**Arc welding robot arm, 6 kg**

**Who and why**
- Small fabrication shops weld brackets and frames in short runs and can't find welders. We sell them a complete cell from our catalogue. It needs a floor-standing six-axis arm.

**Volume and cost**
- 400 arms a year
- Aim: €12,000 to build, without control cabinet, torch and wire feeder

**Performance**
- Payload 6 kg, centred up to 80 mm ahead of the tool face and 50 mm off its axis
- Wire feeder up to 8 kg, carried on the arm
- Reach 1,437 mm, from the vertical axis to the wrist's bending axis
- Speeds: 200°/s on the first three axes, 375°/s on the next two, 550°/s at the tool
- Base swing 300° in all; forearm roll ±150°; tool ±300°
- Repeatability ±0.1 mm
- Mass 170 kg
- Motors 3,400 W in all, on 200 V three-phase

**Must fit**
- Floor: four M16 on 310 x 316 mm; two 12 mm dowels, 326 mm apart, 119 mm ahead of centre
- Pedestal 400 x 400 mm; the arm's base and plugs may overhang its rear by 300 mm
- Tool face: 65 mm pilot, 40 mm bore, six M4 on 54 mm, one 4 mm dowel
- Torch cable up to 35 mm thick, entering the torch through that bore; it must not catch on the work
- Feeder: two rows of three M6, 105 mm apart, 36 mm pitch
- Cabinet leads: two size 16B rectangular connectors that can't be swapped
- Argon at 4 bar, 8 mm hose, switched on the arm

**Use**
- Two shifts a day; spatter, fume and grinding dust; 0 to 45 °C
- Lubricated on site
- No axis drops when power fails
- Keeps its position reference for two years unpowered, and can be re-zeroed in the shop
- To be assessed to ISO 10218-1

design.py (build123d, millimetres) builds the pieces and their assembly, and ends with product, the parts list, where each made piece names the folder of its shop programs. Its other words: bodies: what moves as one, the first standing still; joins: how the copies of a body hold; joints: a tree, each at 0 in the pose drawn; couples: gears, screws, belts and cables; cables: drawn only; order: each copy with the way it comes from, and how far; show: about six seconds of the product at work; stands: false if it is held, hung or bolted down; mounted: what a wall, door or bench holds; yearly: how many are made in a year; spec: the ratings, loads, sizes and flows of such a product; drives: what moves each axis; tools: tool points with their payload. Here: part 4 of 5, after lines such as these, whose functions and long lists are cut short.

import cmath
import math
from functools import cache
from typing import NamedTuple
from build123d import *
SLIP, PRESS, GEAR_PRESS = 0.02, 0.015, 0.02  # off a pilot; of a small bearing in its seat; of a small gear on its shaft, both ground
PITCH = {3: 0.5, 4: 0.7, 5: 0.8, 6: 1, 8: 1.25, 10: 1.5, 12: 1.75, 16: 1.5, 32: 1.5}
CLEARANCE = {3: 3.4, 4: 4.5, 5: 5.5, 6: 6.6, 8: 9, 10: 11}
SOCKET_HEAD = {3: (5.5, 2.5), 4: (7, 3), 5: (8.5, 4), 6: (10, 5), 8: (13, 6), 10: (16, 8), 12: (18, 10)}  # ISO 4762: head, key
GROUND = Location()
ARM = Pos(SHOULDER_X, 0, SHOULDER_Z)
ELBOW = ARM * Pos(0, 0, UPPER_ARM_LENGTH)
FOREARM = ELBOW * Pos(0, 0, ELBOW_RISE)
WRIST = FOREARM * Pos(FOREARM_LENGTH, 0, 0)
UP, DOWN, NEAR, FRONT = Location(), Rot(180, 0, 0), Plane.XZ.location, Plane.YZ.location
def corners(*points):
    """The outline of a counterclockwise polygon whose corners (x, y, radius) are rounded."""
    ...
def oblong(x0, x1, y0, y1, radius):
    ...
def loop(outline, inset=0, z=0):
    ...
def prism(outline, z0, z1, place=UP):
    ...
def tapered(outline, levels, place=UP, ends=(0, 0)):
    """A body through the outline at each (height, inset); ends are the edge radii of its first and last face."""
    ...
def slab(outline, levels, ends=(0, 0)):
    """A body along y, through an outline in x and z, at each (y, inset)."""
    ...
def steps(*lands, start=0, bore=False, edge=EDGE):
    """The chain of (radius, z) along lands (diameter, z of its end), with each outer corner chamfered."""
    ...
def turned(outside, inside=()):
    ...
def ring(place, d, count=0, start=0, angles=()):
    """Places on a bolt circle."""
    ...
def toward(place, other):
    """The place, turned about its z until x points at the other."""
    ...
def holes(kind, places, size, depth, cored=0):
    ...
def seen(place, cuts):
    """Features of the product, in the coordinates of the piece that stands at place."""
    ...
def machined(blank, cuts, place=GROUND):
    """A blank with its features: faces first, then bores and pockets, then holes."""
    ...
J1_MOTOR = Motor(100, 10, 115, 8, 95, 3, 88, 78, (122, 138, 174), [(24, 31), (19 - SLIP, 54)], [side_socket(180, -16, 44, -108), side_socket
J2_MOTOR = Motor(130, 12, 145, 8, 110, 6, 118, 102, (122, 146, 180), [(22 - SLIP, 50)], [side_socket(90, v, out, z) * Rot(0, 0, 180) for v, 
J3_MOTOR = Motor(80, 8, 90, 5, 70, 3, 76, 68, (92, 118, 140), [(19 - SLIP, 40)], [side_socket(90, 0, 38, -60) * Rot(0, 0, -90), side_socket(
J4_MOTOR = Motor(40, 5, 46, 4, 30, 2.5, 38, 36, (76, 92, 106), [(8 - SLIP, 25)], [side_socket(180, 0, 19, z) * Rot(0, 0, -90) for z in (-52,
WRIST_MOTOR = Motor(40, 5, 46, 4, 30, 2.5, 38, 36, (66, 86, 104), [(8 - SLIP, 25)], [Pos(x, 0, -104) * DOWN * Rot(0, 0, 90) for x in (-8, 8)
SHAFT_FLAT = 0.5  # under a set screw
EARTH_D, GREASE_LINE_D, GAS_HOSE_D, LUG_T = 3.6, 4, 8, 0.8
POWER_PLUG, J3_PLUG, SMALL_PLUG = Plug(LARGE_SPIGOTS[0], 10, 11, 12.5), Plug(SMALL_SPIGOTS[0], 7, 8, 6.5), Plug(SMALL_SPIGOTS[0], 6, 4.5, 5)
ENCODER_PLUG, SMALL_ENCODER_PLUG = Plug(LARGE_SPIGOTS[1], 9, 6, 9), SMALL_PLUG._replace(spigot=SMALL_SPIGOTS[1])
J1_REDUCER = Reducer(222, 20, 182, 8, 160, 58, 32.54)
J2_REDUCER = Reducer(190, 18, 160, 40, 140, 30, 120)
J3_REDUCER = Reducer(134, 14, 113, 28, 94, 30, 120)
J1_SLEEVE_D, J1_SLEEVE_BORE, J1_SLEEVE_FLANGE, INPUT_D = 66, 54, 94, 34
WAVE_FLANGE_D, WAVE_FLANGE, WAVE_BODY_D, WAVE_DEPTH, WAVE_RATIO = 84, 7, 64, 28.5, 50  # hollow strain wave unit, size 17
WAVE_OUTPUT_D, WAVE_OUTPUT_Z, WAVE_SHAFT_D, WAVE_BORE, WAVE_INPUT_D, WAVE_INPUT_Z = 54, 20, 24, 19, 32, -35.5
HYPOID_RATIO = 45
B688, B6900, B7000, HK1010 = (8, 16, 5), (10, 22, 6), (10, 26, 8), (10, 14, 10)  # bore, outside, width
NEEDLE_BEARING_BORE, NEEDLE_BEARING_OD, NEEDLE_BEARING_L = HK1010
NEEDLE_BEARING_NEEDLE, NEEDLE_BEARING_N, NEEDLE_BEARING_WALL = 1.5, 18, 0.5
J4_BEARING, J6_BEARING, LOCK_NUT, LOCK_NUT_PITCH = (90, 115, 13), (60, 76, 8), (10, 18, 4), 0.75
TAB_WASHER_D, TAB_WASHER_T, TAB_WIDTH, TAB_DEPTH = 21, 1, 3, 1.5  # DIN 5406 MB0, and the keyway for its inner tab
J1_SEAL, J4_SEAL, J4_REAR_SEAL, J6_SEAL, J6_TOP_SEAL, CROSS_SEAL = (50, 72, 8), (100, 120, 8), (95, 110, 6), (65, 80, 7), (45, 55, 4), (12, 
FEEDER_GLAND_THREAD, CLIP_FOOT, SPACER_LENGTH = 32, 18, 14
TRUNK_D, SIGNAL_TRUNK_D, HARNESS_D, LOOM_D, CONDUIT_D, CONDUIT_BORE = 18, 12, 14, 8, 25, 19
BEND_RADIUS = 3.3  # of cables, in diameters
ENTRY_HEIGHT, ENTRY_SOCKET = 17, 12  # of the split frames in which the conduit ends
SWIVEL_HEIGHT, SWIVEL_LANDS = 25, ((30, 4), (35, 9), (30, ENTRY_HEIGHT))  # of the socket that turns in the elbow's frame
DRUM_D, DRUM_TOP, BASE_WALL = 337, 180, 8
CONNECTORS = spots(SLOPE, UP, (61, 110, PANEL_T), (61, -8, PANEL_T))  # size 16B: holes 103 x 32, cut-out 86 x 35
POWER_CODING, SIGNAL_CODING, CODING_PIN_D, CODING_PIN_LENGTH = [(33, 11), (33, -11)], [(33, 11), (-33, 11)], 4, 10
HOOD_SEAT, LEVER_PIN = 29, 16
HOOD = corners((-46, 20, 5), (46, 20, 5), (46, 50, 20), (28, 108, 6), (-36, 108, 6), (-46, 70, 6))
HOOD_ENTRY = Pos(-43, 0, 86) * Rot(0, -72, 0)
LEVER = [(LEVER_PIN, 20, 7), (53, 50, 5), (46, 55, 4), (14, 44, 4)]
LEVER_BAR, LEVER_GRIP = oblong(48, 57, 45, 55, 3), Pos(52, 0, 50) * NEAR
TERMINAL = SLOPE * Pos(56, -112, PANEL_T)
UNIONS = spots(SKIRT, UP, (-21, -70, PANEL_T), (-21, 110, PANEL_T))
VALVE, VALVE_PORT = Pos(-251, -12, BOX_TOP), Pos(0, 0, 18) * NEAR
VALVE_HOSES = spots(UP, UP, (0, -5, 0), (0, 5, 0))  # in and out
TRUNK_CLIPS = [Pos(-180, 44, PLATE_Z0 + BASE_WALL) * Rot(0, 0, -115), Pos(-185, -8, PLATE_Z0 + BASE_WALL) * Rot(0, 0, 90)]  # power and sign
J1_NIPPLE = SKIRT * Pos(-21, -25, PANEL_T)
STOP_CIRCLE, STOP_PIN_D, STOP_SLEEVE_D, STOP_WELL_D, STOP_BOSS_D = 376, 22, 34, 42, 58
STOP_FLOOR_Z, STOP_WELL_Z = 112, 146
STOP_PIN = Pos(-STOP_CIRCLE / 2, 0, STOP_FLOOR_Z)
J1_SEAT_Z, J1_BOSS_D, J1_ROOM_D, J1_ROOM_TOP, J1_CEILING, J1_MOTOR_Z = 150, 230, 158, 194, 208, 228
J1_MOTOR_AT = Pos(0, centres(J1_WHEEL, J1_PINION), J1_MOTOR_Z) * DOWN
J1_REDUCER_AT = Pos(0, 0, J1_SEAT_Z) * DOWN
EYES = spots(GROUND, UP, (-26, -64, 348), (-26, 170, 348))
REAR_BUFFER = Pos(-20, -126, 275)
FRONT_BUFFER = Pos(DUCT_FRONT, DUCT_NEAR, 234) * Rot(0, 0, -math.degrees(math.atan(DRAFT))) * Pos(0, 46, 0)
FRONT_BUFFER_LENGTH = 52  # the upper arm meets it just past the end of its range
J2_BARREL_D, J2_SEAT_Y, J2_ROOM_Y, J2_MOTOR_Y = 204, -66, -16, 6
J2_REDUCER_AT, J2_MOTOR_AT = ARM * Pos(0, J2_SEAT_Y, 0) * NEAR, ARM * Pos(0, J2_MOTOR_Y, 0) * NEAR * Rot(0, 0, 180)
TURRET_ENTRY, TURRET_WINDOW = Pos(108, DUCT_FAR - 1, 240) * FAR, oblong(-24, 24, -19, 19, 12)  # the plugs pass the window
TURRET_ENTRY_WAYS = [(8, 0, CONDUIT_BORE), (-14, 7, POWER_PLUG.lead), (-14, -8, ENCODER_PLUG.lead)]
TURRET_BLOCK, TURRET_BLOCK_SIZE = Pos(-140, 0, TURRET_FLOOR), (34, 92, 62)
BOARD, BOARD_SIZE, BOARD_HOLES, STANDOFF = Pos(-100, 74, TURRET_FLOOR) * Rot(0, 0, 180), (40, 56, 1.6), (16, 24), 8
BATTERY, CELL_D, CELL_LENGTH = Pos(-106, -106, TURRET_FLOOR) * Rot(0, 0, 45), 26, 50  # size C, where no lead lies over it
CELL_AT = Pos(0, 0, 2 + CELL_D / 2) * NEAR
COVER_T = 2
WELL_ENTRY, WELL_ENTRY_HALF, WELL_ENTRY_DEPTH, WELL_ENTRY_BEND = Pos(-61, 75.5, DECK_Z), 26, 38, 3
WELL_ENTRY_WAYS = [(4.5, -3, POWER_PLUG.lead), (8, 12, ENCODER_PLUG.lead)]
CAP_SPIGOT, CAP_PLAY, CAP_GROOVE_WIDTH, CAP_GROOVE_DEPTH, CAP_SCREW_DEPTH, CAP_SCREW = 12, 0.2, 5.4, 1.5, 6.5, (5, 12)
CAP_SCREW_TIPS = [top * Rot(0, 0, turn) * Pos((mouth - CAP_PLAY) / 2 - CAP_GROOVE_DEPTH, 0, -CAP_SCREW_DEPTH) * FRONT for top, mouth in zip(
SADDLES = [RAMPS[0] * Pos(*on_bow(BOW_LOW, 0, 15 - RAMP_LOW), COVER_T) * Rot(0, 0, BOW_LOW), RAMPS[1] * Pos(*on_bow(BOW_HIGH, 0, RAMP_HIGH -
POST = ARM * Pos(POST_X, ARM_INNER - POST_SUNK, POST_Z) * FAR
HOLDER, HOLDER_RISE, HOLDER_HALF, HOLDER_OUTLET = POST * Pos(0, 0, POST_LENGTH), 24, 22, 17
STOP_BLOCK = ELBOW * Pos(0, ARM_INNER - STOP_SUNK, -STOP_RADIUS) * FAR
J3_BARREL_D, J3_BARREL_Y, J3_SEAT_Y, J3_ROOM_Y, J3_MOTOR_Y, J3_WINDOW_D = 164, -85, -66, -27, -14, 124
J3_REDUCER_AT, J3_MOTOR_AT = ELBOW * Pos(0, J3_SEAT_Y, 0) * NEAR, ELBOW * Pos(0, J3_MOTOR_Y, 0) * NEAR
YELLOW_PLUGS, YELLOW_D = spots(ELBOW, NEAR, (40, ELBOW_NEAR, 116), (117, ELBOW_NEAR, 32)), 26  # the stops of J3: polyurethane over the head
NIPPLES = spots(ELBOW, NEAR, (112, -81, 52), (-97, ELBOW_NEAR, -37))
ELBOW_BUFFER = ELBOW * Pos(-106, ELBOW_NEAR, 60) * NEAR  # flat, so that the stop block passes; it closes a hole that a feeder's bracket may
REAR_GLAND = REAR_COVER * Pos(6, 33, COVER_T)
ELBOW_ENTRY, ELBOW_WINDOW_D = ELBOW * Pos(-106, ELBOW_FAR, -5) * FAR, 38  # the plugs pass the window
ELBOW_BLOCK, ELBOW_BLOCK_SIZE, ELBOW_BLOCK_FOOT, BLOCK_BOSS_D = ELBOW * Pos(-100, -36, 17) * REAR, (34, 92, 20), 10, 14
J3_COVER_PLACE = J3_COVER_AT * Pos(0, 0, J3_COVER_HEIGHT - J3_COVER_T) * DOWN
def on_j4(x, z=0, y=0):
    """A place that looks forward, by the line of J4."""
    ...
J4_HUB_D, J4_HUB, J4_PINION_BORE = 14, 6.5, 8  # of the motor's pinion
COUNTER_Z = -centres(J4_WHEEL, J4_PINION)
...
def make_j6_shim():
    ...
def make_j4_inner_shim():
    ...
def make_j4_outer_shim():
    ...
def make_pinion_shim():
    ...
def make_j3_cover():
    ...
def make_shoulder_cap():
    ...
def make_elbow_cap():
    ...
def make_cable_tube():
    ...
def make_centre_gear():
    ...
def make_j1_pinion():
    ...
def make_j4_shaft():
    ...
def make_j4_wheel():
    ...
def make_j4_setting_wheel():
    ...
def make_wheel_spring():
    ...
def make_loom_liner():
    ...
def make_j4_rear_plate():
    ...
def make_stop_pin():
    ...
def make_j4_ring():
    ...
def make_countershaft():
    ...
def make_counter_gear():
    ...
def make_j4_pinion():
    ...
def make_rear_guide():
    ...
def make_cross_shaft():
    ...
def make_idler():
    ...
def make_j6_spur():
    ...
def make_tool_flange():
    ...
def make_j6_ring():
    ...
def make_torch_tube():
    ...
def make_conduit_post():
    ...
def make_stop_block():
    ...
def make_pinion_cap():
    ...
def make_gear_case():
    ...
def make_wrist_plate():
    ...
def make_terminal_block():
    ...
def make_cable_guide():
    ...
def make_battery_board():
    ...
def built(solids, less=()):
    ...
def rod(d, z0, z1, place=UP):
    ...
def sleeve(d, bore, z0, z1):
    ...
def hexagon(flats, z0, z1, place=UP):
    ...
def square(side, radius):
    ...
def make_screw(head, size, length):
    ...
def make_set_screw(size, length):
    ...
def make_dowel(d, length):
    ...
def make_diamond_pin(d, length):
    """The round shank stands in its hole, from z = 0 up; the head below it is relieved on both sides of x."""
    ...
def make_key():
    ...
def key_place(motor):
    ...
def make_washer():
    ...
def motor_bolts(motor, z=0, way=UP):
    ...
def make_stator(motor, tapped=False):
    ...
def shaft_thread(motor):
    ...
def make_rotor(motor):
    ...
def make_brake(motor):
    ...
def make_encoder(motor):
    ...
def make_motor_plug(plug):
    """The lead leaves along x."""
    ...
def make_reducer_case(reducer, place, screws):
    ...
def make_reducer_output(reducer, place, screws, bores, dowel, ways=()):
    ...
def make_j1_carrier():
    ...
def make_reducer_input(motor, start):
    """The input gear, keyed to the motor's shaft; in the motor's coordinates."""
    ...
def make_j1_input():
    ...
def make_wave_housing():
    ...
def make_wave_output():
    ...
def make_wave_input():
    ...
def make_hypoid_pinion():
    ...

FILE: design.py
def make_lock_nut():  # DIN 981 KM0
    thread, d, width = LOCK_NUT
    slots = [place * block(d / 2 - 2, d, -TAB_WIDTH / 2, TAB_WIDTH / 2, 0, width) for place in (Rot(0, 0, 90 * k) for k in range(4))]
    return built([turned([(6.75, 0), (d / 2, 1.3), (d / 2, width)], [(thread / 2, 0), (thread / 2, width)])], slots)


def make_tab_washer():
    """Its inner tab lies in the pinion's keyway, and one of its nine outer tabs is bent into a slot of the nut."""
    bore, t, half = LOCK_NUT[0] / 2, TAB_WASHER_T, TAB_WIDTH / 2 - 0.1
    rise = (TAB_WASHER_D / 2 - 7) * math.tan(math.radians(25))
    leaning = corners((6, 0, 0), (7, 0, 0), (TAB_WASHER_D / 2 - 0.1, rise, 0), (TAB_WASHER_D / 2 - 0.1, rise + t, 0), (7, t, 0), (6, t, 0))
    bent = corners((6, 0, 0), (7 + t, 0, t), (7 + t, t + 3, 0), (7, t + 3, 0), (7, t, 0), (6, t, 0))
    tabs = [Rot(0, 0, 40 * k) * along_y(leaning if k else bent, -half, half) for k in range(9)]
    return built([sleeve(13.5, 2 * bore, 0, t), block(-6, TAB_DEPTH - bore - 0.1, -half, half, 0, t), *tabs])


def make_ring_gear():
    return machined(turned(steps((66, 3), (RING_GEAR_D, 14)), steps((J6_TOP_SEAL[0] + SLIP, 14), bore=True)), SCREWS["ring gear"].tapped(), RING_GEAR_AT)


@cache
def make_inner_ring(bearing):
    bore, outside, width = bearing
    return built([turned(steps((bore + 0.32 * (outside - bore), width), edge=0.1), steps((bore, width), bore=True, edge=0.3))])


@cache
def make_outer_ring(bearing):
    bore, outside, width = bearing
    shield, land = (bore + 0.32 * (outside - bore) + 0.1, bore + 0.68 * (outside - bore))
    return built([turned(steps((outside, width), edge=0.3), steps((land, 0.4), (shield, width - 0.4), (land, width), bore=True, edge=0))])


def make_needle_bearing_cup():
    with BuildPart() as cup:
        Cylinder(NEEDLE_BEARING_OD / 2, NEEDLE_BEARING_L)
        fillet(cup.edges().filter_by(GeomType.CIRCLE), 0.8 * NEEDLE_BEARING_WALL)  # drawn and rolled over
        Cylinder(NEEDLE_BEARING_OD / 2 - NEEDLE_BEARING_WALL, NEEDLE_BEARING_L - 2 * NEEDLE_BEARING_WALL, mode=Mode.SUBTRACT)
        Cylinder(NEEDLE_BEARING_BORE / 2 + 0.2 * NEEDLE_BEARING_NEEDLE, NEEDLE_BEARING_L, mode=Mode.SUBTRACT)  # the lips keep the cage in
    return Pos(0, 0, NEEDLE_BEARING_L / 2) * cup.part

def make_needle_bearing_needles():
    middle, room = (NEEDLE_BEARING_BORE + NEEDLE_BEARING_NEEDLE) / 2, NEEDLE_BEARING_L - 2 * NEEDLE_BEARING_WALL
    with BuildPart() as needles:
        Cylinder(middle + 0.25 * NEEDLE_BEARING_NEEDLE, room - 0.2)  # the cage
        Cylinder(middle - 0.2 * NEEDLE_BEARING_NEEDLE, room, mode=Mode.SUBTRACT)
        with PolarLocations(middle, NEEDLE_BEARING_N):
            Cylinder(NEEDLE_BEARING_NEEDLE / 2 - 0.01, room - 0.4 * NEEDLE_BEARING_NEEDLE - 0.6)
    return Pos(0, 0, NEEDLE_BEARING_L / 2) * needles.part


def make_lip_seal(size):
    """DIN 3760 A; the grease is on the side that z points to."""
    shaft, outside, width = size
    r, room = shaft / 2, (outside - shaft) / 2
    return built([turned([(r + 0.93 * room, 0), (r + room, 0.1 * width), (r + room, width), (r + 0.72 * room, width), (r + 0.72 * room, 0.3 * width), (r + 0.4 * room, 0.3 * width), (r + 0.4 * room, 0.95 * width)],
                         [(r + 0.2 * room, 0), (r + 0.2 * room, 0.3 * width), (r, 0.65 * width), (r, 0.75 * width), (r + 0.2 * room, 0.95 * width)])])


def make_o_ring(seal):
    with BuildPart() as cord:
        Torus((seal.bore + seal.cord) / 2, seal.cord / 2)
    return cord.part


def pitch_radius(teeth):
    return teeth * BELT_PITCH / math.tau


def pulley_blank(teeth):
    """HTD 3M, about the middle of its belt; a groove lies on x."""
    tip, half = pitch_radius(teeth) - BELT_LAND, PULLEY_WIDTH / 2
    wheel = turned(steps((2 * tip + 4, 1.25 - half), (2 * tip, half - 1.25), (2 * tip + 4, half), start=-half, edge=0))
    return wheel.cut(*[rod(1.9, 1.25 - half, half - 1.25, p) for p in ring(UP, 2 * tip - 0.66, teeth)])


def make_small_pulley():
    return built([pulley_blank(MOTOR_PULLEY), rod(10.4, -PULLEY_WIDTH / 2 - 1, 0)], [rod(B688[0], -9, 9), rod(3, 0, 16, FRONT)])


def make_j5_pulley():
    half, hub = PULLEY_WIDTH / 2, J5_BELT_Y - J5_SEAT_Y - WAVE_INPUT_Z
    blank = built([pulley_blank(J5_PULLEY), rod(WAVE_INPUT_D + 3, hub - 1, 0)], [rod(WAVE_INPUT_D, hub - 1, hub), rod(13, hub, half), rod(B688[1] - PRESS, hub, half - PULLEY_LIP)])
    return machined(blank, SCREWS["J5 pulley"].clear(4), J5_PULLEY_AT)


def make_belt(teeth, large, span):
    """HTD 3M, round its large pulley at the origin and its motor's pulley span behind."""
    big, small = pitch_radius(large), pitch_radius(MOTOR_PULLEY)
    lean = math.pi / 2 + math.asin((big - small) / span)
    run, length = span * math.sin(lean), teeth * BELT_PITCH

    def point(along, out):
        if (along := along % length) > length / 2:
            return point(length - along, out).conjugate()
        straight = min(max(along - big * lean, 0), run)
        turn = min(along / big, lean) + max(along - big * lean - run, 0) / small
        return (small + out) * cmath.exp(1j * turn) - span if straight == run else complex(big + out, straight) * cmath.exp(1j * turn)

    first = big * math.radians(BEAM_ANGLE)
    inside = [point(first + k * BELT_PITCH + u, -BELT_LAND - deep) for k in range(teeth) for u, deep in ((-0.88, 0), (-0.45, 1.1), (0.45, 1.1), (0.88, 0))]
    back = loop([(-span, 0, small + BELT_BACK), (0, 0, big + BELT_BACK)], 0, -BELT_WIDTH / 2)
    with BuildPart() as belt:
        extrude(Face(back, [Wire.make_polygon([(p.real, p.imag, -BELT_WIDTH / 2) for p in inside])]), amount=BELT_WIDTH, dir=(0, 0, 1))
    return belt.part


def coding_pins(coding, play=0):
    return [rod(CODING_PIN_D + play, 0, CODING_PIN_LENGTH + play, Pos(u, v, HOOD_SEAT + 8)) for u, v in coding]


def make_connector_housing(coding):
    """Size 16B, with its insert, its coding pins and the pins for the levers."""
    pins = [*[rod(7, -25, 25, Pos(u, 0, 20) * NEAR) for u in (-LEVER_PIN, LEVER_PIN)], *coding_pins(coding)]
    blank = built([prism(oblong(-56.5, 56.5, -21.5, 21.5, 4), 0, 5), prism(oblong(-46.5, 46.5, -21.5, 21.5, 4), 0, HOOD_SEAT), *pins, prism(oblong(-39, 39, -16, 16, 2), -8, HOOD_SEAT + 8)])
    return machined(blank, SCREWS["connectors"].clear()[:4], CONNECTORS[0])


def make_hood(coding):
    shell = slab(HOOD, [(-20, 0), (20, 0)], (4, 4)) & block(-99, 99, -30, 30, HOOD_SEAT, 200)
    skirt, rib = prism(oblong(-46.5, 46.5, -21.5, 21.5, 4), HOOD_SEAT, HOOD_SEAT + 32), prism(oblong(-3, 3, -23, 23, 1), HOOD_SEAT, HOOD_SEAT + 31)
    return built([shell, skirt, rib, rod(39, -12, 14, HOOD_ENTRY)], [prism(oblong(-39, 39, -16, 16, 2), 0, HOOD_SEAT + 8), *coding_pins(coding, 0.4), rod(32, 4, 20, HOOD_ENTRY)])


def make_hood_gland():  # M32
    return built([rod(32, -10, 0), hexagon(41, 0, 6), rod(36, 6, 9), hexagon(41, 9, 17), turned([(19.5, 17), (19.5, 26, 5), (0, 26)])], [rod(20, 12, 26)])


def make_lever():
    cheeks = [along_y(LEVER, y, y + 2.5) for y in (-24, 21.5)]
    return built([*cheeks, along_y(LEVER_BAR, -24, 24)], [rod(7, -30, 30, Pos(LEVER_PIN, 0, 20) * NEAR), block(LEVER_PIN - 3.5, LEVER_PIN + 3.5, -30, 30, 0, 20), rod(5, -30, 30, LEVER_GRIP)])


def make_lever_grip():
    return built([rod(5, -24, 24), rod(8, -26, -24), rod(8, 24, 26)])


def make_power_terminal():
    blank = built([prism(oblong(-37, 23, -10, 10, 2), 0, 5), prism(oblong(-23, 9, -10, 10, 2), 0, 48), rod(20, -12, 12, Pos(-7, 0, 32) * NEAR)], [rod(14, z, z + 10, Pos(-7, 0, 32) * NEAR) for z in (-12, 2)])
    return machined(blank, SCREWS["terminal"].clear(), TERMINAL)


def make_union():
    return built([rod(16, -14, 0), hexagon(22, 0, 10), rod(17, 10, 14)], [rod(GAS_HOSE_D, -14, 14)])


def make_valve():
    blank = built([prism(oblong(-30, 12, -15, 15, 2), 0, 33), prism(oblong(10, 32, -15, 15, 2), 0, 24), prism(oblong(-27, 27, 10, 29, 3), 0, 8), rod(18, 30, 44, Pos(0, 2, 14) * FRONT)], [rod(13, 5, 16, VALVE_PORT), *[rod(GAS_HOSE_D, 0, 10, p) for p in VALVE_HOSES]])
    return machined(blank, SCREWS["valve"].clear(), VALVE)


def make_valve_plug():
    return built([rod(13, 5, 15), hexagon(23, 15, 33, Rot(0, 0, 30))])


def make_buffer(foot, top, height, stud):
    return built([turned([(stud / 2, -1.25 * stud), (stud / 2, 0), (foot / 2, 0), (foot / 2, 2), (top / 2, height, 4), (0, height)])])


def make_front_buffer():
    return machined(along_y(corners((0, 4, 0), (FRONT_BUFFER_LENGTH, 4, 2), (FRONT_BUFFER_LENGTH, 38, 30), (0, 38, 0)), -32, 32), SCREWS["front buffer"].clear(50), FRONT_BUFFER)


def make_yellow_plug():
    bore = SOCKET_HEAD[10][0] - 0.5  # stretched over the screw's head
    return built([turned([(YELLOW_D / 2, 0), (YELLOW_D / 2, 11, 2), (0, 11)], [(bore / 2, 0), (bore / 2, 10), (0, 10)])])


def make_flat_buffer():
    return built([turned([(3, -7), (3, 0), (14, 0), (14, 2, 1), (0, 2)])])


def make_stop_sleeve():
    return built([turned(steps((STOP_SLEEVE_D, DRUM_TOP - STOP_WELL_Z), edge=1), steps((STOP_PIN_D - 0.4, DRUM_TOP - STOP_WELL_Z), bore=True))])


def make_nipple():  # head to DIN 71412
    return built([rod(2.5, -12, 0), rod(6, -5.5, 0), hexagon(9, 0, 4), turned([(2.5, 4), (2.5, 6), (3.25, 7.5, 2), (2, 10), (0, 10)])])


def make_line_fitting():
    return built([rod(6, -5, 0), hexagon(10, 0, 4), turned(steps((9.8, 14.5), (8, 16.7)))], [rod(3, -5, 2), rod(GREASE_LINE_D, 2, 17)])


def make_earth_lug():
    return built([prism([(0, 0, 4), (7, 0, 2)], 0, LUG_T), rod(5.6, 7, 17, Pos(0, 0, 2.8) * FRONT)], [rod(4.3, 0, LUG_T), rod(EARTH_D, 9, 17, Pos(0, 0, 2.8) * FRONT)])


def make_nut():  # ISO 4032 M4
    return built([hexagon(7, 0, 3.2)], [rod(4, 0, 3.2)])


def entry_frame(outline, height, ways, screws, place):
    """A split frame whose rubber inserts close round each of ways (x, y, diameter); the widest way takes the end of the conduit."""
    sockets = [rod(CONDUIT_D, height - ENTRY_SOCKET, height, Pos(x, y)) for x, y, d in ways if d == CONDUIT_BORE]
    return machined(built([tapered(outline, [(0, 0), (height, 0)], ends=(0, 1))], [*[rod(d, 0, height, Pos(x, y)) for x, y, d in ways], *sockets]), SCREWS[screws].clear(), place)


def make_turret_entry():
    return entry_frame(oblong(-32, 32, -26, 26, 5), ENTRY_HEIGHT, TURRET_ENTRY_WAYS, "turret entry", TURRET_ENTRY)


def make_elbow_entry():
    return built([entry_frame(square(52, 5), ENTRY_HEIGHT, [(0, 0, SWIVEL_LANDS[0][0])], "elbow entry", ELBOW_ENTRY)], [turned(steps(*SWIVEL_LANDS, edge=0))])


def make_conduit_swivel():
    lands = [(d - 0.2, z) for d, z in (*SWIVEL_LANDS[:2], (SWIVEL_LANDS[2][0], SWIVEL_HEIGHT))]
    return built([turned(steps(*lands, start=1), steps((CONDUIT_BORE, SWIVEL_HEIGHT - ENTRY_SOCKET), (CONDUIT_D, SWIVEL_HEIGHT), start=1, bore=True))])


def make_well_entry():
    body = along_y(corners((-13, -WELL_ENTRY_DEPTH, 0), (5, -WELL_ENTRY_DEPTH, 0), (13, -22, 4), (13, 0, 1), (-13, 0, 0)), -WELL_ENTRY_HALF, WELL_ENTRY_HALF)
    ways = [Pos(x - BEND_RADIUS * d, y, WELL_ENTRY_BEND) * NEAR * Solid.make_torus(BEND_RADIUS * d, d / 2) for x, y, d in WELL_ENTRY_WAYS]
    return machined(built([body], ways), SCREWS["well entry"].clear(WELL_ENTRY_DEPTH - SCREWS["well entry"].grip), WELL_ENTRY)


def make_conduit_holder():
    body = along_y(corners((-17, 0, 2), (17, 0, 2), (17, HOLDER_RISE + 17, 16), (-17, HOLDER_RISE + 17, 16)), -HOLDER_HALF, HOLDER_HALF)
    ways = [rod(CONDUIT_D, -HOLDER_HALF, HOLDER_HALF, Pos(0, 0, HOLDER_RISE) * NEAR), rod(EARTH_D, 0, HOLDER_RISE, Pos(0, HOLDER_OUTLET))]
    return machined(built([body], ways), SCREWS["holder"].clear(40), HOLDER)


def make_grease_plug():
    return built([rod(8, -8, 0), turned(steps((12, 3)))], [hexagon(4, -1, 3)])


def make_eye_bolt():  # DIN 580 M12
    with BuildPart() as eye:
        add(turned([(6, -20.5), (6, 0), (15, 0), (15, 5), (9, 10)]))
        with Locations(Pos(0, 0, 26) * FRONT):
            Torus(21, 5.8)
    return eye.part


def make_gland(d):
    body = [rod(d, -8, 0), hexagon(d + 4, 0, 6.5), rod(d, 6.5, 8), hexagon(d + 4, 8, 0.7 * d), turned([(d / 2 + 1.5, 0.7 * d), (d / 2 + 1.5, d + 2, 5), (0, d + 2)])]
    return built(body, [rod(0.7 * d, -8, d / 2), rod(0.7 * d, d, d + 2)])


def make_gland_nut():
    return built([hexagon(FEEDER_GLAND_THREAD + 4, 0, 4)], [rod(FEEDER_GLAND_THREAD, 0, 4)])


def make_saddle():
    blank = built([prism(oblong(-24, 24, -8, 8, 7), 0, 4), tapered(oblong(-11, 11, -10, 18, 9), [(0, 0), (12, 0)], ends=(0, 4))], [block(-15, 15, -2.5, 2.5, 5, 7.5)])
    return machined(blank, SCREWS["saddles"].clear(through=4)[:2], SADDLES[0])


def make_p_clip(d, screw=5):
    loop_at = Pos(0, 0, d / 2 + 2) * NEAR
    return built([rod(d + 3.8, -6, 6, loop_at), block(-CLIP_FOOT - 7, 0, -6, 6, 0, 2)], [rod(d, -6, 6, loop_at), rod(CLEARANCE[screw], 0, 2, Pos(-CLIP_FOOT, 0))])


def make_plug_block(size, foot):
    """Three keyed plugs and sockets in one frame."""
    x, y, z = size
    plugs = [prism(oblong(-x / 2 + 2, x / 2 - 2, v - 10, v + 10, 2), 0, z) for v in (-22, 0, 22)]
    return built([prism(oblong(-x / 2, x / 2, -y / 2, y / 2, 3), 0, foot), prism(oblong(-x / 2, x / 2, -34, 34, 3), 0, 0.6 * z), *plugs])


def make_turret_block():
    return machined(make_plug_block(TURRET_BLOCK_SIZE, 5), SCREWS["turret block"].clear(), TURRET_BLOCK)


def make_elbow_block():
    return machined(make_plug_block(ELBOW_BLOCK_SIZE, ELBOW_BLOCK_FOOT), SCREWS["elbow block"].clear(), ELBOW_BLOCK)


def make_battery_holder():
    half = CELL_LENGTH / 2
    clip = rod(CELL_D + 3, -8, 8, CELL_AT) & block(-20, 20, -8, 8, 0, CELL_D / 2 + 5.5)
    ends = [block(-8, 8, y, y + 3, 0, 22) for y in (-half - 3, half)]
    blank = built([prism(oblong(-15, 15, -half - 3, half + 3, 2), 0, 2), prism(oblong(0, 25, -20, 20, 2), 0, 2), clip, *ends], [rod(CELL_D, -half, half, CELL_AT)])
    return machined(blank, SCREWS["battery"].clear(), BATTERY)


def make_battery():
    return built([turned(steps((CELL_D, CELL_LENGTH / 2), start=-CELL_LENGTH / 2))])


def make_standoff():
    return built([rod(3, -6, 0), hexagon(5.5, 0, STANDOFF)], [rod(3, STANDOFF - 6, STANDOFF)])


def make_spacer():
    return built([sleeve(8, 4.3, 0, SPACER_LENGTH)])


def make_end_cap():
    return built([turned(steps((END_CAP_D, 3)))])


# ================================================================ places of the bought parts
J1_ROTOR_AT = Pos(0, 0, J1_MOTOR_Z - J1_PINION_AT.position.Z) * ROUNDS["j1_pinion"].place * DOWN
J4_ROTOR_AT = J4_PINION_AT * Pos(0, 0, CASE_REAR + J4_HUB - CASE_FLOOR - 1)
KEYS_AT = [at * key_place(motor) for at, motor in ((J1_ROTOR_AT, J1_MOTOR), (J2_MOTOR_AT, J2_MOTOR), (J3_MOTOR_AT, J3_MOTOR))]
J1_SOCKETS, J2_SOCKETS, J3_SOCKETS, J4_SOCKETS, J5_SOCKETS, J6_SOCKETS = ([at * socket for socket in motor.sockets] for at, motor in (
    (J1_MOTOR_AT, J1_MOTOR), (J2_MOTOR_AT, J2_MOTOR), (J3_MOTOR_AT, J3_MOTOR), (J4_MOTOR_AT, J4_MOTOR), *[(at, WRIST_MOTOR) for at in WRIST_MOTORS_AT]))
PLUGS_AT = {
    "Large motor plug": [J1_SOCKETS[0], J2_SOCKETS[0]], "J3 power plug": J3_SOCKETS[:1], "Small motor plug": [J4_SOCKETS[0], J5_SOCKETS[0], J6_SOCKETS[0]],
    "Encoder plug": [J1_SOCKETS[1], J2_SOCKETS[1]], "Small encoder plug": [J3_SOCKETS[1], J4_SOCKETS[1], J5_SOCKETS[1], J6_SOCKETS[1]],
}
B688_AT = [on_wrist(WRIST_FLOOR + B688[2], IDLER_Z), on_wrist(WRIST_JOINT, IDLER_Z), on_wrist(WRIST_JOINT, PINION_Z), on_wrist(PULLEY_BEARING_Y), on_wrist(WRIST_FLOOR + B688[2])]
B7000_AT = [on_wrist(PINION_BEARING_Y + k * B7000[2], PINION_Z) for k in (1, 2)]
SPACERS_AT = [place * Pos(0, 0, -SCREWS[title].grip) for title in ("bracket foot", "gear case clip") for place in SCREWS[title].places]
J4_BEARINGS_AT = [on_j4(J4_BEARING_X + k * J4_BEARING[2]) for k in range(2)]
OUTPUT_DOWELS_AT = [toward(place, centre) for place, centre in zip(OUTPUT_DOWELS, (J1_REDUCER_AT, J2_REDUCER_AT, J3_REDUCER_AT))]
DOWEL_PAIRS = (COLLAR_DOWELS, CASE_DOWELS, WRIST_DOWELS)
DIAMOND_DOWELS_AT = [*[toward(diamond, plain) for plain, diamond in DOWEL_PAIRS], toward(FOREARM_DOWELS[0] * DOWN, on_j4(0))]
SMALL_DIAMOND_DOWELS_AT = [toward(J6_DOWELS[1] * DOWN, J6_DOWELS[0]), toward(J5_DOWELS[0], WAVE_AT)]
LEVERS_AT = [at * Rot(0, 0, turn) for at in CONNECTORS for turn in (0, 180)]


def screw_places(head, size, length):
    return [place for s in SCREWS.values() if (s.head, s.size, s.length) == (head, size, length) for place in s.places]


if __name__ == "__main__":
    assembly = Compound(children=[
        make_base(),  # Base-1
        ROUNDS["cable_tube"].place * make_cable_tube(),  # Cable tube-1
        SHEETS["bottom_cover"].place * make_bottom_cover(),  # Bottom cover-1
        SHEETS["connector_plate"].place * make_connector_plate(),  # Connector plate-1
        CONNECTORS[0] * make_connector_housing(POWER_CODING),  # Connector housing-1
        CONNECTORS[0] * make_hood(POWER_CODING),  # Connector hood-1
        CONNECTORS[0] * HOOD_ENTRY * Pos(0, 0, 14) * make_hood_gland(),  # Hood gland-1
        *[place * make_lever() for place in LEVERS_AT[:2]],  # Hood lever
        *[place * LEVER_GRIP * make_lever_grip() for place in LEVERS_AT[:2]],  # Lever roller
        CONNECTORS[1] * make_connector_housing(SIGNAL_CODING),  # Signal connector housing-1
        CONNECTORS[1] * make_hood(SIGNAL_CODING),  # Signal connector hood-1
        CONNECTORS[1] * HOOD_ENTRY * Pos(0, 0, 14) * make_hood_gland(),  # Signal hood gland-1
        *[place * make_lever() for place in LEVERS_AT[2:]],  # Signal hood lever
        *[place * LEVER_GRIP * make_lever_grip() for place in LEVERS_AT[2:]],  # Signal lever roller
        TERMINAL * make_power_terminal(),  # Welding terminal-1
        *[place * make_union() for place in UNIONS],  # Bulkhead union
        *[place * make_earth_lug() for place in EARTH_LUGS],  # Earth lug
        *[place * Pos(0, 0, LUG_T) * make_nut() for place in EARTH_LUGS[:2]],  # Earth nut
        VALVE * make_valve(),  # Gas valve-1
        VALVE * VALVE_PORT * make_valve_plug(),  # Valve cap-1
        SHEETS["service_box"].place * make_service_box(),  # Service box-1
        TRUNK_CLIPS[0] * make_p_clip(TRUNK_D),  # Trunk clip-1
        TRUNK_CLIPS[1] * make_p_clip(SIGNAL_TRUNK_D),  # Harness clip-1
        STOP_PIN * make_stop_pin(),  # Stop pin-1
        STOP_PIN * Pos(0, 0, STOP_WELL_Z - STOP_FLOOR_Z) * make_stop_sleeve(),  # Stop sleeve-1
        *[place * make_diamond_pin(6, 16) for place in OUTPUT_DOWELS_AT],  # Output dowel
        J1_REDUCER_AT * make_j1_carrier(),  # J1 reducer carrier-1
        J1_REDUCER_AT * make_reducer_case(J1_REDUCER, J1_REDUCER_AT, SCREWS["J1 case"]),  # J1 reducer case-1
        J1_REDUCER_AT * make_j1_input(),  # J1 reducer input-1
        ROUNDS["centre_gear"].place * make_centre_gear(),  # Centre gear-1
        make_turret(),  # Turret-1
        Pos(0, 0, J1_ROOM_TOP + J1_SEAL[2]) * DOWN * make_lip_seal(J1_SEAL),  # J1 seal-1
        J1_MOTOR_AT * make_stator(J1_MOTOR),  # J1 motor stator-1
        J1_ROTOR_AT * make_rotor(J1_MOTOR),  # J1 motor rotor-1
        J1_MOTOR_AT * make_brake(J1_MOTOR),  # J1 motor brake-1
        J1_MOTOR_AT * make_encoder(J1_MOTOR),  # J1 motor encoder-1
        ROUNDS["j1_pinion"].place * make_j1_pinion(),  # J1 pinion-1
        shaft_end(J1_MOTOR, J1_MOTOR_AT, 1) * make_washer(),  # End washer-1
        *[place * make_key() for place in KEYS_AT],  # Key
        *[place * make_motor_plug(POWER_PLUG) for place in PLUGS_AT["Large motor plug"]],  # Large motor plug
        *[place * make_motor_plug(ENCODER_PLUG) for place in PLUGS_AT["Encoder plug"]],  # Encoder plug
        J3_SOCKETS[0] * make_motor_plug(J3_PLUG),  # J3 power plug-1
        *[place * make_motor_plug(SMALL_PLUG) for place in PLUGS_AT["Small motor plug"]],  # Small motor plug
        *[place * make_motor_plug(SMALL_ENCODER_PLUG) for place in PLUGS_AT["Small encoder plug"]],  # Small encoder plug
        SHEETS["top_cover"].place * make_top_cover(),  # Top cover-1
        WELL_ENTRY * make_well_entry(),  # Well entry block-1
        SHEETS["side_cover"].place * make_side_cover(),  # Side cover-1
        *[place * make_eye_bolt() for place in EYES],  # Eye bolt
        REAR_BUFFER * make_buffer(42, 34, 31, 8),  # Rear buffer-1
        FRONT_BUFFER * make_front_buffer(),  # Front buffer-1
        TURRET_BLOCK * make_turret_block(),  # Turret plug block-1
        BATTERY * make_battery_holder(),  # Battery holder-1
        BATTERY * CELL_AT * make_battery(),  # Battery-1
        BOARD * Pos(0, 0, STANDOFF) * make_battery_board(),  # Battery board-1
        *[place * Pos(0, 0, -STANDOFF - BOARD_SIZE[2]) * make_standoff() for place in SCREWS["board"].places],  # Standoff
        TURRET_ENTRY * make_turret_entry(),  # Turret entry frame-1
        *[place * make_grease_plug() for place in GREASE_PLUGS],  # Grease plug
        J2_REDUCER_AT * make_reducer_case(J2_REDUCER, J2_REDUCER_AT, SCREWS["J2 case"]),  # J2 reducer case-1
        J2_REDUCER_AT * make_reducer_output(J2_REDUCER, J2_REDUCER_AT, SCREWS["J2 output"], [(INPUT_D + 0.1, J2_REDUCER.output_z)], OUTPUT_DOWELS[1]),  # J2 reducer output-1
        J2_MOTOR_AT * make_reducer_input(J2_MOTOR, J2_MOTOR_Y - J2_SEAT_Y - J2_REDUCER.depth - 8),  # J2 reducer input-1
        J2_MOTOR_AT * make_stator(J2_MOTOR),  # J2 motor stator-1
        J2_MOTOR_AT * make_rotor(J2_MOTOR),  # J2 motor rotor-1
        J2_MOTOR_AT * make_brake(J2_MOTOR),  # J2 motor brake-1
        J2_MOTOR_AT * make_encoder(J2_MOTOR),  # J2 motor encoder-1
        ARM * make_upper_arm(),  # Upper arm-1
        SHEETS["j2_clamp_ring"].place * make_j2_clamp_ring(),  # J2 clamp ring-1
        SHEETS["j3_clamp_ring"].place * make_j3_clamp_ring(),  # J3 clamp ring-1
        ROUNDS["shoulder_cap"].place * make_shoulder_cap(),  # Shoulder cap-1
        ROUNDS["elbow_cap"].place * make_elbow_cap(),  # Elbow cap-1
        *[tip * Pos(0, 0, CAP_SCREW[1]) * make_set_screw(*CAP_SCREW) for tip in CAP_SCREW_TIPS],  # Cap set screw
        SHEETS["arm_panel"].place * make_arm_panel(),  # Arm panel-1
        *[place * make_saddle() for place in SADDLES],  # Hose saddle
        STOP_BLOCK * make_stop_block(),  # Stop block-1
        POST * make_conduit_post(),  # Conduit post-1
        HOLDER * make_conduit_holder(),  # Conduit holder-1
        ELBOW * make_elbow(),  # Elbow-1
        J3_REDUCER_AT * make_reducer_case(J3_REDUCER, J3_REDUCER_AT, SCREWS["J3 case"]),  # J3 reducer case-1
        J3_REDUCER_AT * make_reducer_output(J3_REDUCER, J3_REDUCER_AT, SCREWS["J3 output"], [(INPUT_D + 0.1, J3_REDUCER.output_z)], OUTPUT_DOWELS[2]),  # J3 reducer output-1
        J3_MOTOR_AT * make_reducer_input(J3_MOTOR, J3_MOTOR_Y - J3_SEAT_Y - J3_REDUCER.depth - 8),  # J3 reducer input-1
        J3_MOTOR_AT * make_stator(J3_MOTOR),  # J3 motor stator-1
        J3_MOTOR_AT * make_rotor(J3_MOTOR),  # J3 motor rotor-1
        J3_MOTOR_AT * make_brake(J3_MOTOR),  # J3 motor brake-1
        J3_MOTOR_AT * make_encoder(J3_MOTOR),  # J3 motor encoder-1
        J3_COVER_PLACE * make_j3_cover(),  # J3 motor cover-1
        SHEETS["square_cover"].place * make_square_cover(),  # Square cover-1
        SHEETS["rear_cover"].place * make_rear_cover(),  # Rear cover-1
        REAR_GLAND * make_gland(FEEDER_GLAND_THREAD),  # Feeder gland-1
        REAR_GLAND * Pos(0, 0, -COVER_T) * DOWN * make_gland_nut(),  # Gland nut-1
        ELBOW_BLOCK * make_elbow_block(),  # Elbow plug block-1
        ELBOW_ENTRY * make_elbow_entry(),  # Elbow entry frame-1
        ELBOW_ENTRY * make_conduit_swivel(),  # Conduit swivel-1
        ELBOW_BUFFER * make_flat_buffer(),  # Elbow buffer-1
        *[place * make_yellow_plug() for place in YELLOW_PLUGS],  # Yellow plug
        *[place * make_nipple() for place in (*NIPPLES, J1_NIPPLE)],  # Grease nipple
        *[place * make_line_fitting() for place in LINE_FITTINGS],  # Line fitting
        FOREARM * make_collar(),  # J4 collar-1

        *[place * make_outer_ring(J4_BEARING) for place in J4_BEARINGS_AT],  # J4 bearing outer ring
        *[place * make_inner_ring(J4_BEARING) for place in J4_BEARINGS_AT],  # J4 bearing inner ring
        ROUNDS["j4_shaft"].place * make_j4_shaft(),  # J4 shaft-1
        ROUNDS["j4_wheel"].place * make_j4_wheel(),  # J4 wheel-1
        ROUNDS["j4_setting_wheel"].place * make_j4_setting_wheel(),  # J4 setting wheel-1
        *[place * Pos(SPRING_FRONT - SPRING_FITTED, 0) * FRONT * make_wheel_spring() for place in SPRING_POCKETS],  # Wheel spring
        SHEETS["j4_inner_shim"].place * make_j4_inner_shim(),  # J4 inner shim-1
        SHEETS["j4_outer_shim"].place * make_j4_outer_shim(),  # J4 outer shim-1
        ROUNDS["j4_rear_plate"].place * make_j4_rear_plate(),  # J4 rear plate-1
        on_j4(J4_WEB_X) * DOWN * make_lip_seal(J4_REAR_SEAL),  # J4 rear seal-1
        ROUNDS["j4_ring"].place * make_j4_ring(),  # J4 ring-1
        on_j4(J4_RING_X + 4 + J4_SEAL[2]) * DOWN * make_lip_seal(J4_SEAL),  # J4 seal-1
        ROUNDS["countershaft"].place * make_countershaft(),  # Countershaft-1
        ROUNDS["counter_gear"].place * make_counter_gear(),  # Counter gear-1
        on_j4(COUNTERSHAFT_X, COUNTER_Z) * make_outer_ring(B6900),  # Countershaft bearing outer ring-1
        on_j4(COUNTERSHAFT_X, COUNTER_Z) * make_inner_ring(B6900),  # Countershaft bearing inner ring-1
        on_j4(J4_FLOOR_X, COUNTER_Z) * make_needle_bearing_cup(),  # Needle bearing cup-1
        on_j4(J4_FLOOR_X, COUNTER_Z) * make_needle_bearing_needles(),  # Needle bearing needles-1
        *[place * make_outer_ring(B688) for place in B688_AT],  # Small bearing outer ring
        *[place * make_inner_ring(B688) for place in B688_AT],  # Small bearing inner ring
        MILLED["gear_case"].place * make_gear_case(),  # Gear case-1
        J4_MOTOR_AT * make_stator(J4_MOTOR),  # J4 motor stator-1
        J4_ROTOR_AT * make_rotor(J4_MOTOR),  # J4 motor rotor-1
        J4_MOTOR_AT * make_brake(J4_MOTOR),  # J4 motor brake-1
        J4_MOTOR_AT * make_encoder(J4_MOTOR),  # J4 motor encoder-1
        ROUNDS["j4_pinion"].place * make_j4_pinion(),  # J4 pinion-1
        J4_SET_SCREW * Pos(0, 0, -SHAFT_FLAT) * make_set_screw(3, 3),  # Pinion set screw-1
        *[place * Pos(0, 0, -6) * make_dowel(4, 12) for place, _ in DOWEL_PAIRS],  # Dowel
        *[place * make_diamond_pin(4, 12) for place in DIAMOND_DOWELS_AT],  # Diamond dowel
        MILLED["terminal_block"].place * make_terminal_block(),  # Terminal block-1
        *[place * make_spacer() for place in SPACERS_AT],  # Spacer
        *[place * make_p_clip(LOOM_D, 4) for place in LOOM_CLIPS],  # Loom clip
        SHEETS["front_bracket"].place * make_front_bracket(),  # Front bracket-1
        SHEETS["zero_tab"].place * make_zero_tab(),  # Zero tab-1
        ROUNDS["rear_guide"].place * make_rear_guide(),  # Rear guide-1
        ROUNDS["loom_liner"].place * make_loom_liner(),  # Loom liner-1
        on_j4(TORCH_TUBE_X[0]) * make_torch_tube(),  # Torch tube-1
        TUBE_SCREW_TIP * Pos(0, 0, TUBE_SCREW[1]) * make_set_screw(*TUBE_SCREW),  # Tube set screw-1
        FOREARM * make_forearm(),  # Forearm-1
        FOREARM * make_forearm_cover(),  # Forearm cover-1
        FAR_COVER * make_far_cover(),  # Far cover-1
        MILLED["cable_guide"].place * make_cable_guide(),  # Cable guide-1
        *[place * make_motor_plate() for place in WRIST_MOTORS_AT],  # Motor plate
        *[place * make_stator(WRIST_MOTOR, tapped=True) for place in WRIST_MOTORS_AT],  # Wrist motor stator
        *[place * turn * make_rotor(WRIST_MOTOR) for place, turn in zip(WRIST_MOTORS_AT, WRIST_ROTOR_TURNS)],  # Wrist motor rotor
        *[place * make_brake(WRIST_MOTOR) for place in WRIST_MOTORS_AT],  # Wrist motor brake
        *[place * make_encoder(WRIST_MOTOR) for place in WRIST_MOTORS_AT],  # Wrist motor encoder
        *[place * make_small_pulley() for place in SMALL_PULLEYS_AT],  # Small pulley
        *[place * FRONT * Pos(0, 0, B688[0] / 2 - SHAFT_FLAT + 6) * make_set_screw(3, 6) for place in SMALL_PULLEYS_AT],  # Pulley set screw
        J5_PULLEY_AT * make_j5_pulley(),  # J5 pulley-1
        along_beam(0, J5_BELT_Y) * Rot(0, 0, -BEAM_ANGLE) * make_belt(J5_BELT_TEETH, J5_PULLEY, J5_SPAN),  # J5 belt-1
        along_beam(0, J6_BELT_Y) * Rot(0, 0, -BEAM_ANGLE) * make_belt(J6_BELT_TEETH, MOTOR_PULLEY, J6_SPAN),  # J6 belt-1
        WAVE_AT * make_wave_housing(),  # J5 reducer housing-1
        WAVE_AT * make_wave_output(),  # J5 reducer output-1
        WAVE_AT * make_wave_input(),  # J5 reducer input-1
        MILLED["wrist_plate"].place * make_wrist_plate(),  # Wrist plate-1
        on_wrist(WRIST_CAP_Y + 3, PINION_Z) * make_end_cap(),  # End cap-1
        WRIST * make_wrist_housing(),  # Wrist housing-1
        on_wrist(WRIST_JOINT - CROSS_SEAL[2]) * DOWN * make_lip_seal(CROSS_SEAL),  # Cross shaft seal-1
        ROUNDS["cross_shaft"].place * make_cross_shaft(),  # Cross shaft-1
        ROUNDS["idler"].place * make_idler(),  # Idler-1
        ROUNDS["j6_spur"].place * make_j6_spur(),  # J6 spur-1
        on_wrist(PINION_END, PINION_Z) * make_hypoid_pinion(),  # Hypoid pinion-1
        *[place * make_outer_ring(B7000) for place in B7000_AT],  # Pinion bearing outer ring
        *[place * make_inner_ring(B7000) for place in B7000_AT],  # Pinion bearing inner ring
        SHEETS["pinion_shim"].place * make_pinion_shim(),  # Pinion shim-1
        PINION_CAP * make_tab_washer(),  # Tab washer-1
        PINION_CAP * Pos(0, 0, TAB_WASHER_T) * make_lock_nut(),  # Pinion nut-1
        PINION_CAP * make_pinion_cap(),  # Pinion cap-1
        RING_GEAR_AT * make_ring_gear(),  # Hypoid ring gear-1
        on_j6(J6_BEARING_Z) * make_outer_ring(J6_BEARING),  # J6 bearing outer ring-1
        on_j6(J6_BEARING_Z) * make_inner_ring(J6_BEARING),  # J6 bearing inner ring-1
        SHEETS["j6_shim"].place * make_j6_shim(),  # J6 shim-1
        ROUNDS["j6_ring"].place * make_j6_ring(),  # J6 ring-1
        J6_DOWELS[0] * Pos(0, 0, -6) * make_dowel(3, 12),  # Small dowel-1
        *[place * make_diamond_pin(3, 12) for place in SMALL_DIAMOND_DOWELS_AT],  # Small diamond dowel
        on_j6(J6_RING_Z) * make_lip_seal(J6_SEAL),  # J6 seal-1
        on_j6(WRIST_TOP - 3) * DOWN * make_lip_seal(J6_TOP_SEAL),  # J6 top seal-1
        ROUNDS["tool_flange"].place * make_tool_flange(),  # Tool flange-1
        O_RINGS["J1 case"].middle * make_o_ring(O_RINGS["J1 case"]),  # J1 case O-ring-1
        O_RINGS["J2 case"].middle * make_o_ring(O_RINGS["J2 case"]),  # J2 case O-ring-1
        O_RINGS["J3 case"].middle * make_o_ring(O_RINGS["J3 case"]),  # J3 case O-ring-1
        O_RINGS["J1 motor"].middle * make_o_ring(O_RINGS["J1 motor"]),  # J1 motor O-ring-1
        O_RINGS["J2 motor"].middle * make_o_ring(O_RINGS["J2 motor"]),  # J2 motor O-ring-1
        O_RINGS["J3 motor"].middle * make_o_ring(O_RINGS["J3 motor"]),  # J3 motor O-ring-1
        O_RINGS["J1 carrier"].middle * make_o_ring(O_RINGS["J1 carrier"]),  # J1 carrier O-ring-1
        O_RINGS["J2 output"].middle * make_o_ring(O_RINGS["J2 output"]),  # J2 output O-ring-1
        O_RINGS["J3 output"].middle * make_o_ring(O_RINGS["J3 output"]),  # J3 output O-ring-1
        *[place * make_screw("Socket", 3, 8) for place in screw_places("Socket", 3, 8)],  # Socket screw M3x8
        *[place * make_screw("Socket", 3, 10) for place in screw_places("Socket", 3, 10)],  # Socket screw M3x10
        *[place * make_screw("Socket", 3, 14) for place in screw_places("Socket", 3, 14)],  # Socket screw M3x14
        *[place * make_screw("Socket", 3, 25) for place in screw_places("Socket", 3, 25)],  # Socket screw M3x25
        *[place * make_screw("Socket", 4, 10) for place in screw_places("Socket", 4, 10)],  # Socket screw M4x10
        *[place * make_screw("Socket", 4, 12) for place in screw_places("Socket", 4, 12)],  # Socket screw M4x12
        *[place * make_screw("Socket", 4, 16) for place in screw_places("Socket", 4, 16)],  # Socket screw M4x16
        *[place * make_screw("Socket", 4, 20) for place in screw_places("Socket", 4, 20)],  # Socket screw M4x20
        *[place * make_screw("Socket", 4, 25) for place in screw_places("Socket", 4, 25)],  # Socket screw M4x25
        *[place * make_screw("Socket", 4, 30) for place in screw_places("Socket", 4, 30)],  # Socket screw M4x30
        *[place * make_screw("Socket", 5, 6) for place in screw_places("Socket", 5, 6)],  # Socket screw M5x6
        *[place * make_screw("Socket", 5, 14) for place in screw_places("Socket", 5, 14)],  # Socket screw M5x14
        *[place * make_screw("Socket", 5, 16) for place in screw_places("Socket", 5, 16)],  # Socket screw M5x16
        *[place * make_screw("Socket", 5, 20) for place in screw_places("Socket", 5, 20)],  # Socket screw M5x20
        *[place * make_screw("Socket", 5, 25) for place in screw_places("Socket", 5, 25)],  # Socket screw M5x25
        *[place * make_screw("Socket", 5, 60) for place in screw_places("Socket", 5, 60)],  # Socket screw M5x60
        *[place * make_screw("Socket", 6, 10) for place in screw_places("Socket", 6, 10)],  # Socket screw M6x10
        *[place * make_screw("Socket", 6, 16) for place in screw_places("Socket", 6, 16)],  # Socket screw M6x16
        *[place * make_screw("Socket", 6, 25) for place in screw_places("Socket", 6, 25)],  # Socket screw M6x25
        *[place * make_screw("Socket", 6, 30) for place in screw_places("Socket", 6, 30)],  # Socket screw M6x30
        *[place * make_screw("Socket", 6, 65) for place in screw_places("Socket", 6, 65)],  # Socket screw M6x65
        *[place * make_screw("Socket", 8, 25) for place in screw_places("Socket", 8, 25)],  # Socket screw M8x25
        *[place * make_screw("Socket", 8, 35) for place in screw_places("Socket", 8, 35)],  # Socket screw M8x35
        *[place * make_screw("Socket", 10, 20) for place in screw_places("Socket", 10, 20)],  # Socket screw M10x20
        *[place * make_screw("Socket", 10, 35) for place in screw_places("Socket", 10, 35)],  # Socket screw M10x35
        *[place * make_screw("Socket", 10, 40) for place in screw_places("Socket", 10, 40)],  # Socket screw M10x40
        *[place * make_screw("Socket", 12, 20) for place in screw_places("Socket", 12, 20)],  # Socket screw M12x20
        *[place * make_screw("Button", 3, 6) for place in screw_places("Button", 3, 6)],  # Button screw M3x6
        *[place * make_screw("Button", 3, 8) for place in screw_places("Button", 3, 8)],  # Button screw M3x8
        *[place * make_screw("Button", 3, 25) for place in screw_places("Button", 3, 25)],  # Button screw M3x25
        *[place * make_screw("Button", 4, 6) for place in screw_places("Button", 4, 6)],  # Button screw M4x6
        *[place * make_screw("Button", 4, 8) for place in screw_places("Button", 4, 8)],  # Button screw M4x8
        *[place * make_screw("Button", 4, 10) for place in screw_places("Button", 4, 10)],  # Button screw M4x10
        *[place * make_screw("Button", 5, 10) for place in screw_places("Button", 5, 10)],  # Button screw M5x10
        *[place * make_screw("Button", 5, 12) for place in screw_places("Button", 5, 12)],  # Button screw M5x12
        *[place * make_screw("Button", 5, 16) for place in screw_places("Button", 5, 16)],  # Button screw M5x16
    ])


# ================================================================ the product
BASE_GREY, ARM_GREY, PALE_GREY, COVER_GREY = "#b4b4b4 paint", "#767676 paint", "#cfcdcf paint", "#707070 paint"
IRON, CAST, BAR, SHEET, GEAR_STEEL = "cast iron", "aluminium A356", "aluminium 6061-T6", "steel DC01", "case-hardening steel 16MnCr5"
MADE = {
    "Base": (IRON, BASE_GREY), "Turret": (CAST, ARM_GREY), "Upper arm": (CAST, ARM_GREY), "Elbow": (CAST, PALE_GREY), "J4 collar": (CAST, PALE_GREY),
    "Forearm": (CAST, ARM_GREY), "Forearm cover": (CAST, COVER_GREY), "Wrist housing": (CAST, ARM_GREY),
    "Connector plate": ("mild steel S235", ARM_GREY), "Bottom cover": (SHEET, BASE_GREY), "Service box": (SHEET, ARM_GREY), "Top cover": (SHEET, COVER_GREY), "Side cover": (SHEET, COVER_GREY),
    "Arm panel": (SHEET, "#686868 paint"), "Square cover": (SHEET, COVER_GREY), "Rear cover": (SHEET, COVER_GREY), "Zero tab": (SHEET, "zinc steel"), "Front bracket": (SHEET, PALE_GREY),
    "Motor plate": (SHEET, "zinc steel"), "J6 shim": (SHEET, "blackened steel"), "J3 motor cover": ("aluminium 1050-H14", PALE_GREY),
    "Shoulder cap": (BAR, COVER_GREY), "Elbow cap": (BAR, COVER_GREY), "J4 ring": (BAR, PALE_GREY), "J6 ring": (BAR, ARM_GREY), "Gear case": (BAR, "aluminium"), "Wrist plate": (BAR, ARM_GREY),
    "Cable tube": ("steel C45", "steel"), "J4 shaft": ("steel C45", "steel"), "Tool flange": ("steel C45", "blackened steel"), "Stop block": ("structural steel S355", "zinc steel"),
    **{name: (GEAR_STEEL, "steel") for name in ("Centre gear", "J1 pinion", "J4 wheel", "Countershaft", "Counter gear", "J4 pinion", "Cross shaft", "Idler", "J6 spur")},
    "Rear guide": ("acetal (POM)", "black plastic"), "Cable guide": ("acetal (POM)", "#d6d2bd plastic"), "Terminal block": ("phenolic laminate", "#a8734a plastic"),
    "Torch tube": ("aluminium 6063-T6", "aluminium"), "Battery board": ("FR4", "green"), **{f"J{k} clamp ring": ("steel C45", "blackened steel") for k in (2, 3)},
    "J4 setting wheel": (GEAR_STEEL, "steel"), "J4 rear plate": ("steel C45", "steel"), "Stop pin": ("structural steel S355", "zinc steel"), "Pinion cap": (BAR, ARM_GREY), "Conduit post": (BAR, ARM_GREY),
    **{name: ("spring steel", "steel") for name in ("J4 inner shim", "J4 outer shim", "Pinion shim", "Wheel spring")},
    "Loom liner": ("acetal (POM)", "#e8e8e0 plastic"), "Far cover": (SHEET, COVER_GREY),
}


def inner_threads(cuts, place=GROUND, pitch=0):
    ends = lambda cut: {"from": [*cut.place.position], "to": [*(cut.place * Pos(0, 0, -cut.depth)).position]}
    return [{"male": False, "d": cut.size, "pitch": pitch or PITCH[cut.size], **ends(cut)} for cut in seen(place, cuts)]


def stud(d, length, pitch=0):
    return [{"male": True, "d": d, "pitch": pitch or PITCH[d], "from": [0, 0, 0], "to": [0, 0, -length]}]


def bought(name, material, finish, grams, threads=()):
    return {"bought": name, "material": material, "finish": finish, "grams": grams, **({"threads": threads} if threads else {})}


def motor_pieces(title, motor, finish, threads=(), sealed=True):
    name = f"AC servo motor 200 V {motor.watts} W, {motor.torque} N m, 5000 rpm at most, flange {motor.square}, with {'oil seal, ' * sealed}24 V brake and absolute encoder"
    return {
        f"{title} stator": bought(name, "aluminium", finish, round(0.58 * motor.grams), threads),
        f"{title} rotor": bought(name, "steel", "steel", round(0.22 * motor.grams), inner_threads(shaft_thread(motor)) if motor.keyed else ()),
        f"{title} brake": bought(name, "steel", finish, round(0.15 * motor.grams)),
        f"{title} encoder": bought(name, "aluminium", finish, round(0.05 * motor.grams)),
    }


def reducer_pieces(title, name, parts):
    return {f"{title} {part}": bought(name, "alloy steel", "steel", grams, threads) for part, (grams, threads) in parts.items()}


def bearing_pieces(title, name, grams=0):
    return {f"{title} {part} ring": bought(name, "bearing steel", "steel", round(share * grams)) if grams else {"bought": name} for part, share in (("outer", 0.66), ("inner", 0.34))}


def seal_piece(size, grams):
    return bought("rotary shaft seal {} x {} x {}, type A, nbr".format(*size), "rubber NBR", "black rubber", grams)


def connector_pieces(prefix, insert):
    name, grey = f"heavy-duty connector set 16B: bulkhead housing, hood with levers and M32 gland, {insert}, 250 V", "#6a6e66 paint"
    parts = {"connector housing": ("aluminium", grey, 210), "connector hood": ("aluminium", grey, 290), "hood gland": ("brass", "nickel-plated", 120),
             "hood lever": ("steel", grey, 35), "lever roller": ("PA6", "#e0a010 plastic", 2)}
    return {(prefix + part).capitalize(): bought(name, *kind) for part, kind in parts.items()}


def screw_name(screws):
    return f"{screws.head} screw M{screws.size}x{screws.length}"


HYPOID_NAME = f"hypoid reducer gear set, {HYPOID_RATIO} to 1, lapped as a pair"
SWIVEL_NAME = "split swivel flange 52 x 52 with gasket, whose socket for conduit 25 turns freely, IP65"
NEEDLE_NAME = "drawn cup needle bearing HK1010, 10 x 14 x 10"
VALVE_NAME = "solenoid valve for shielding gas, 24 V 4 W, two push-in ports for 8 mm hose, with filter cap"
BOUGHT = {
    **motor_pieces("J1 motor", J1_MOTOR, PALE_GREY), **motor_pieces("J2 motor", J2_MOTOR, PALE_GREY), **motor_pieces("J3 motor", J3_MOTOR, PALE_GREY), **motor_pieces("J4 motor", J4_MOTOR, "black paint"),
    **motor_pieces("Wrist motor", WRIST_MOTOR, "black paint", inner_threads(holes("tap", motor_bolts(WRIST_MOTOR), WRIST_MOTOR.bolt, WRIST_MOTOR.flange)), sealed=False),
    **reducer_pieces("J1 reducer", f"hollow cycloidal reducer, {J1_REDUCER.ratio} to 1, 490 N m", {
        "case": (5600, ()), "carrier": (8100, inner_threads(SCREWS["J1 carrier"].tapped(), J1_REDUCER_AT)), "input": (900, inner_threads(SCREWS["J1 centre gear"].tapped(12), J1_REDUCER_AT))}),
    **reducer_pieces("J2 reducer", f"cycloidal reducer, {J2_REDUCER.ratio} to 1, 780 N m", {"case": (3400, ()), "output": (5700, inner_threads(SCREWS["J2 output"].tapped(), J2_REDUCER_AT)), "input": (200, ())}),
    **reducer_pieces("J3 reducer", f"cycloidal reducer, {J3_REDUCER.ratio} to 1, 245 N m", {"case": (1500, ()), "output": (2100, inner_threads(SCREWS["J3 output"].tapped(), J3_REDUCER_AT)), "input": (200, ())}),
    **reducer_pieces("J5 reducer", f"strain wave reducer, size 17, hollow shaft, output flange with pilot {WAVE_OUTPUT_D} h7 and dowel hole, {WAVE_RATIO} to 1, 16 N m, bore {WAVE_BORE}", {
        "housing": (680, ()), "output": (200, inner_threads(SCREWS["J5 output"].tapped(), WAVE_AT)), "input": (120, inner_threads(SCREWS["J5 pulley"].tapped(), WAVE_AT))}),
    **reducer_pieces("Hypoid", HYPOID_NAME, {"pinion": (70, stud(LOCK_NUT[0], PINION_NUT_Y - PINION_END, LOCK_NUT_PITCH)), "ring gear": (290, inner_threads(SCREWS["ring gear"].tapped(), RING_GEAR_AT))}),
    **bearing_pieces("J4 bearing", "angular contact bearing 71818, 90 x 115 x 13, 20 kN, one of a preloaded pair, back to back", 280), **bearing_pieces("J6 bearing", "crossed roller bearing 60 x 76 x 8, 5.7 kN", 90),
    **bearing_pieces("Countershaft bearing", "BEARING 6900"), **bearing_pieces("Small bearing", "BEARING 688"),
    **bearing_pieces("Pinion bearing", "angular contact bearing 7000 A, 10 x 26 x 8, 5.35 kN, one of a preloaded pair, back to back", 19),
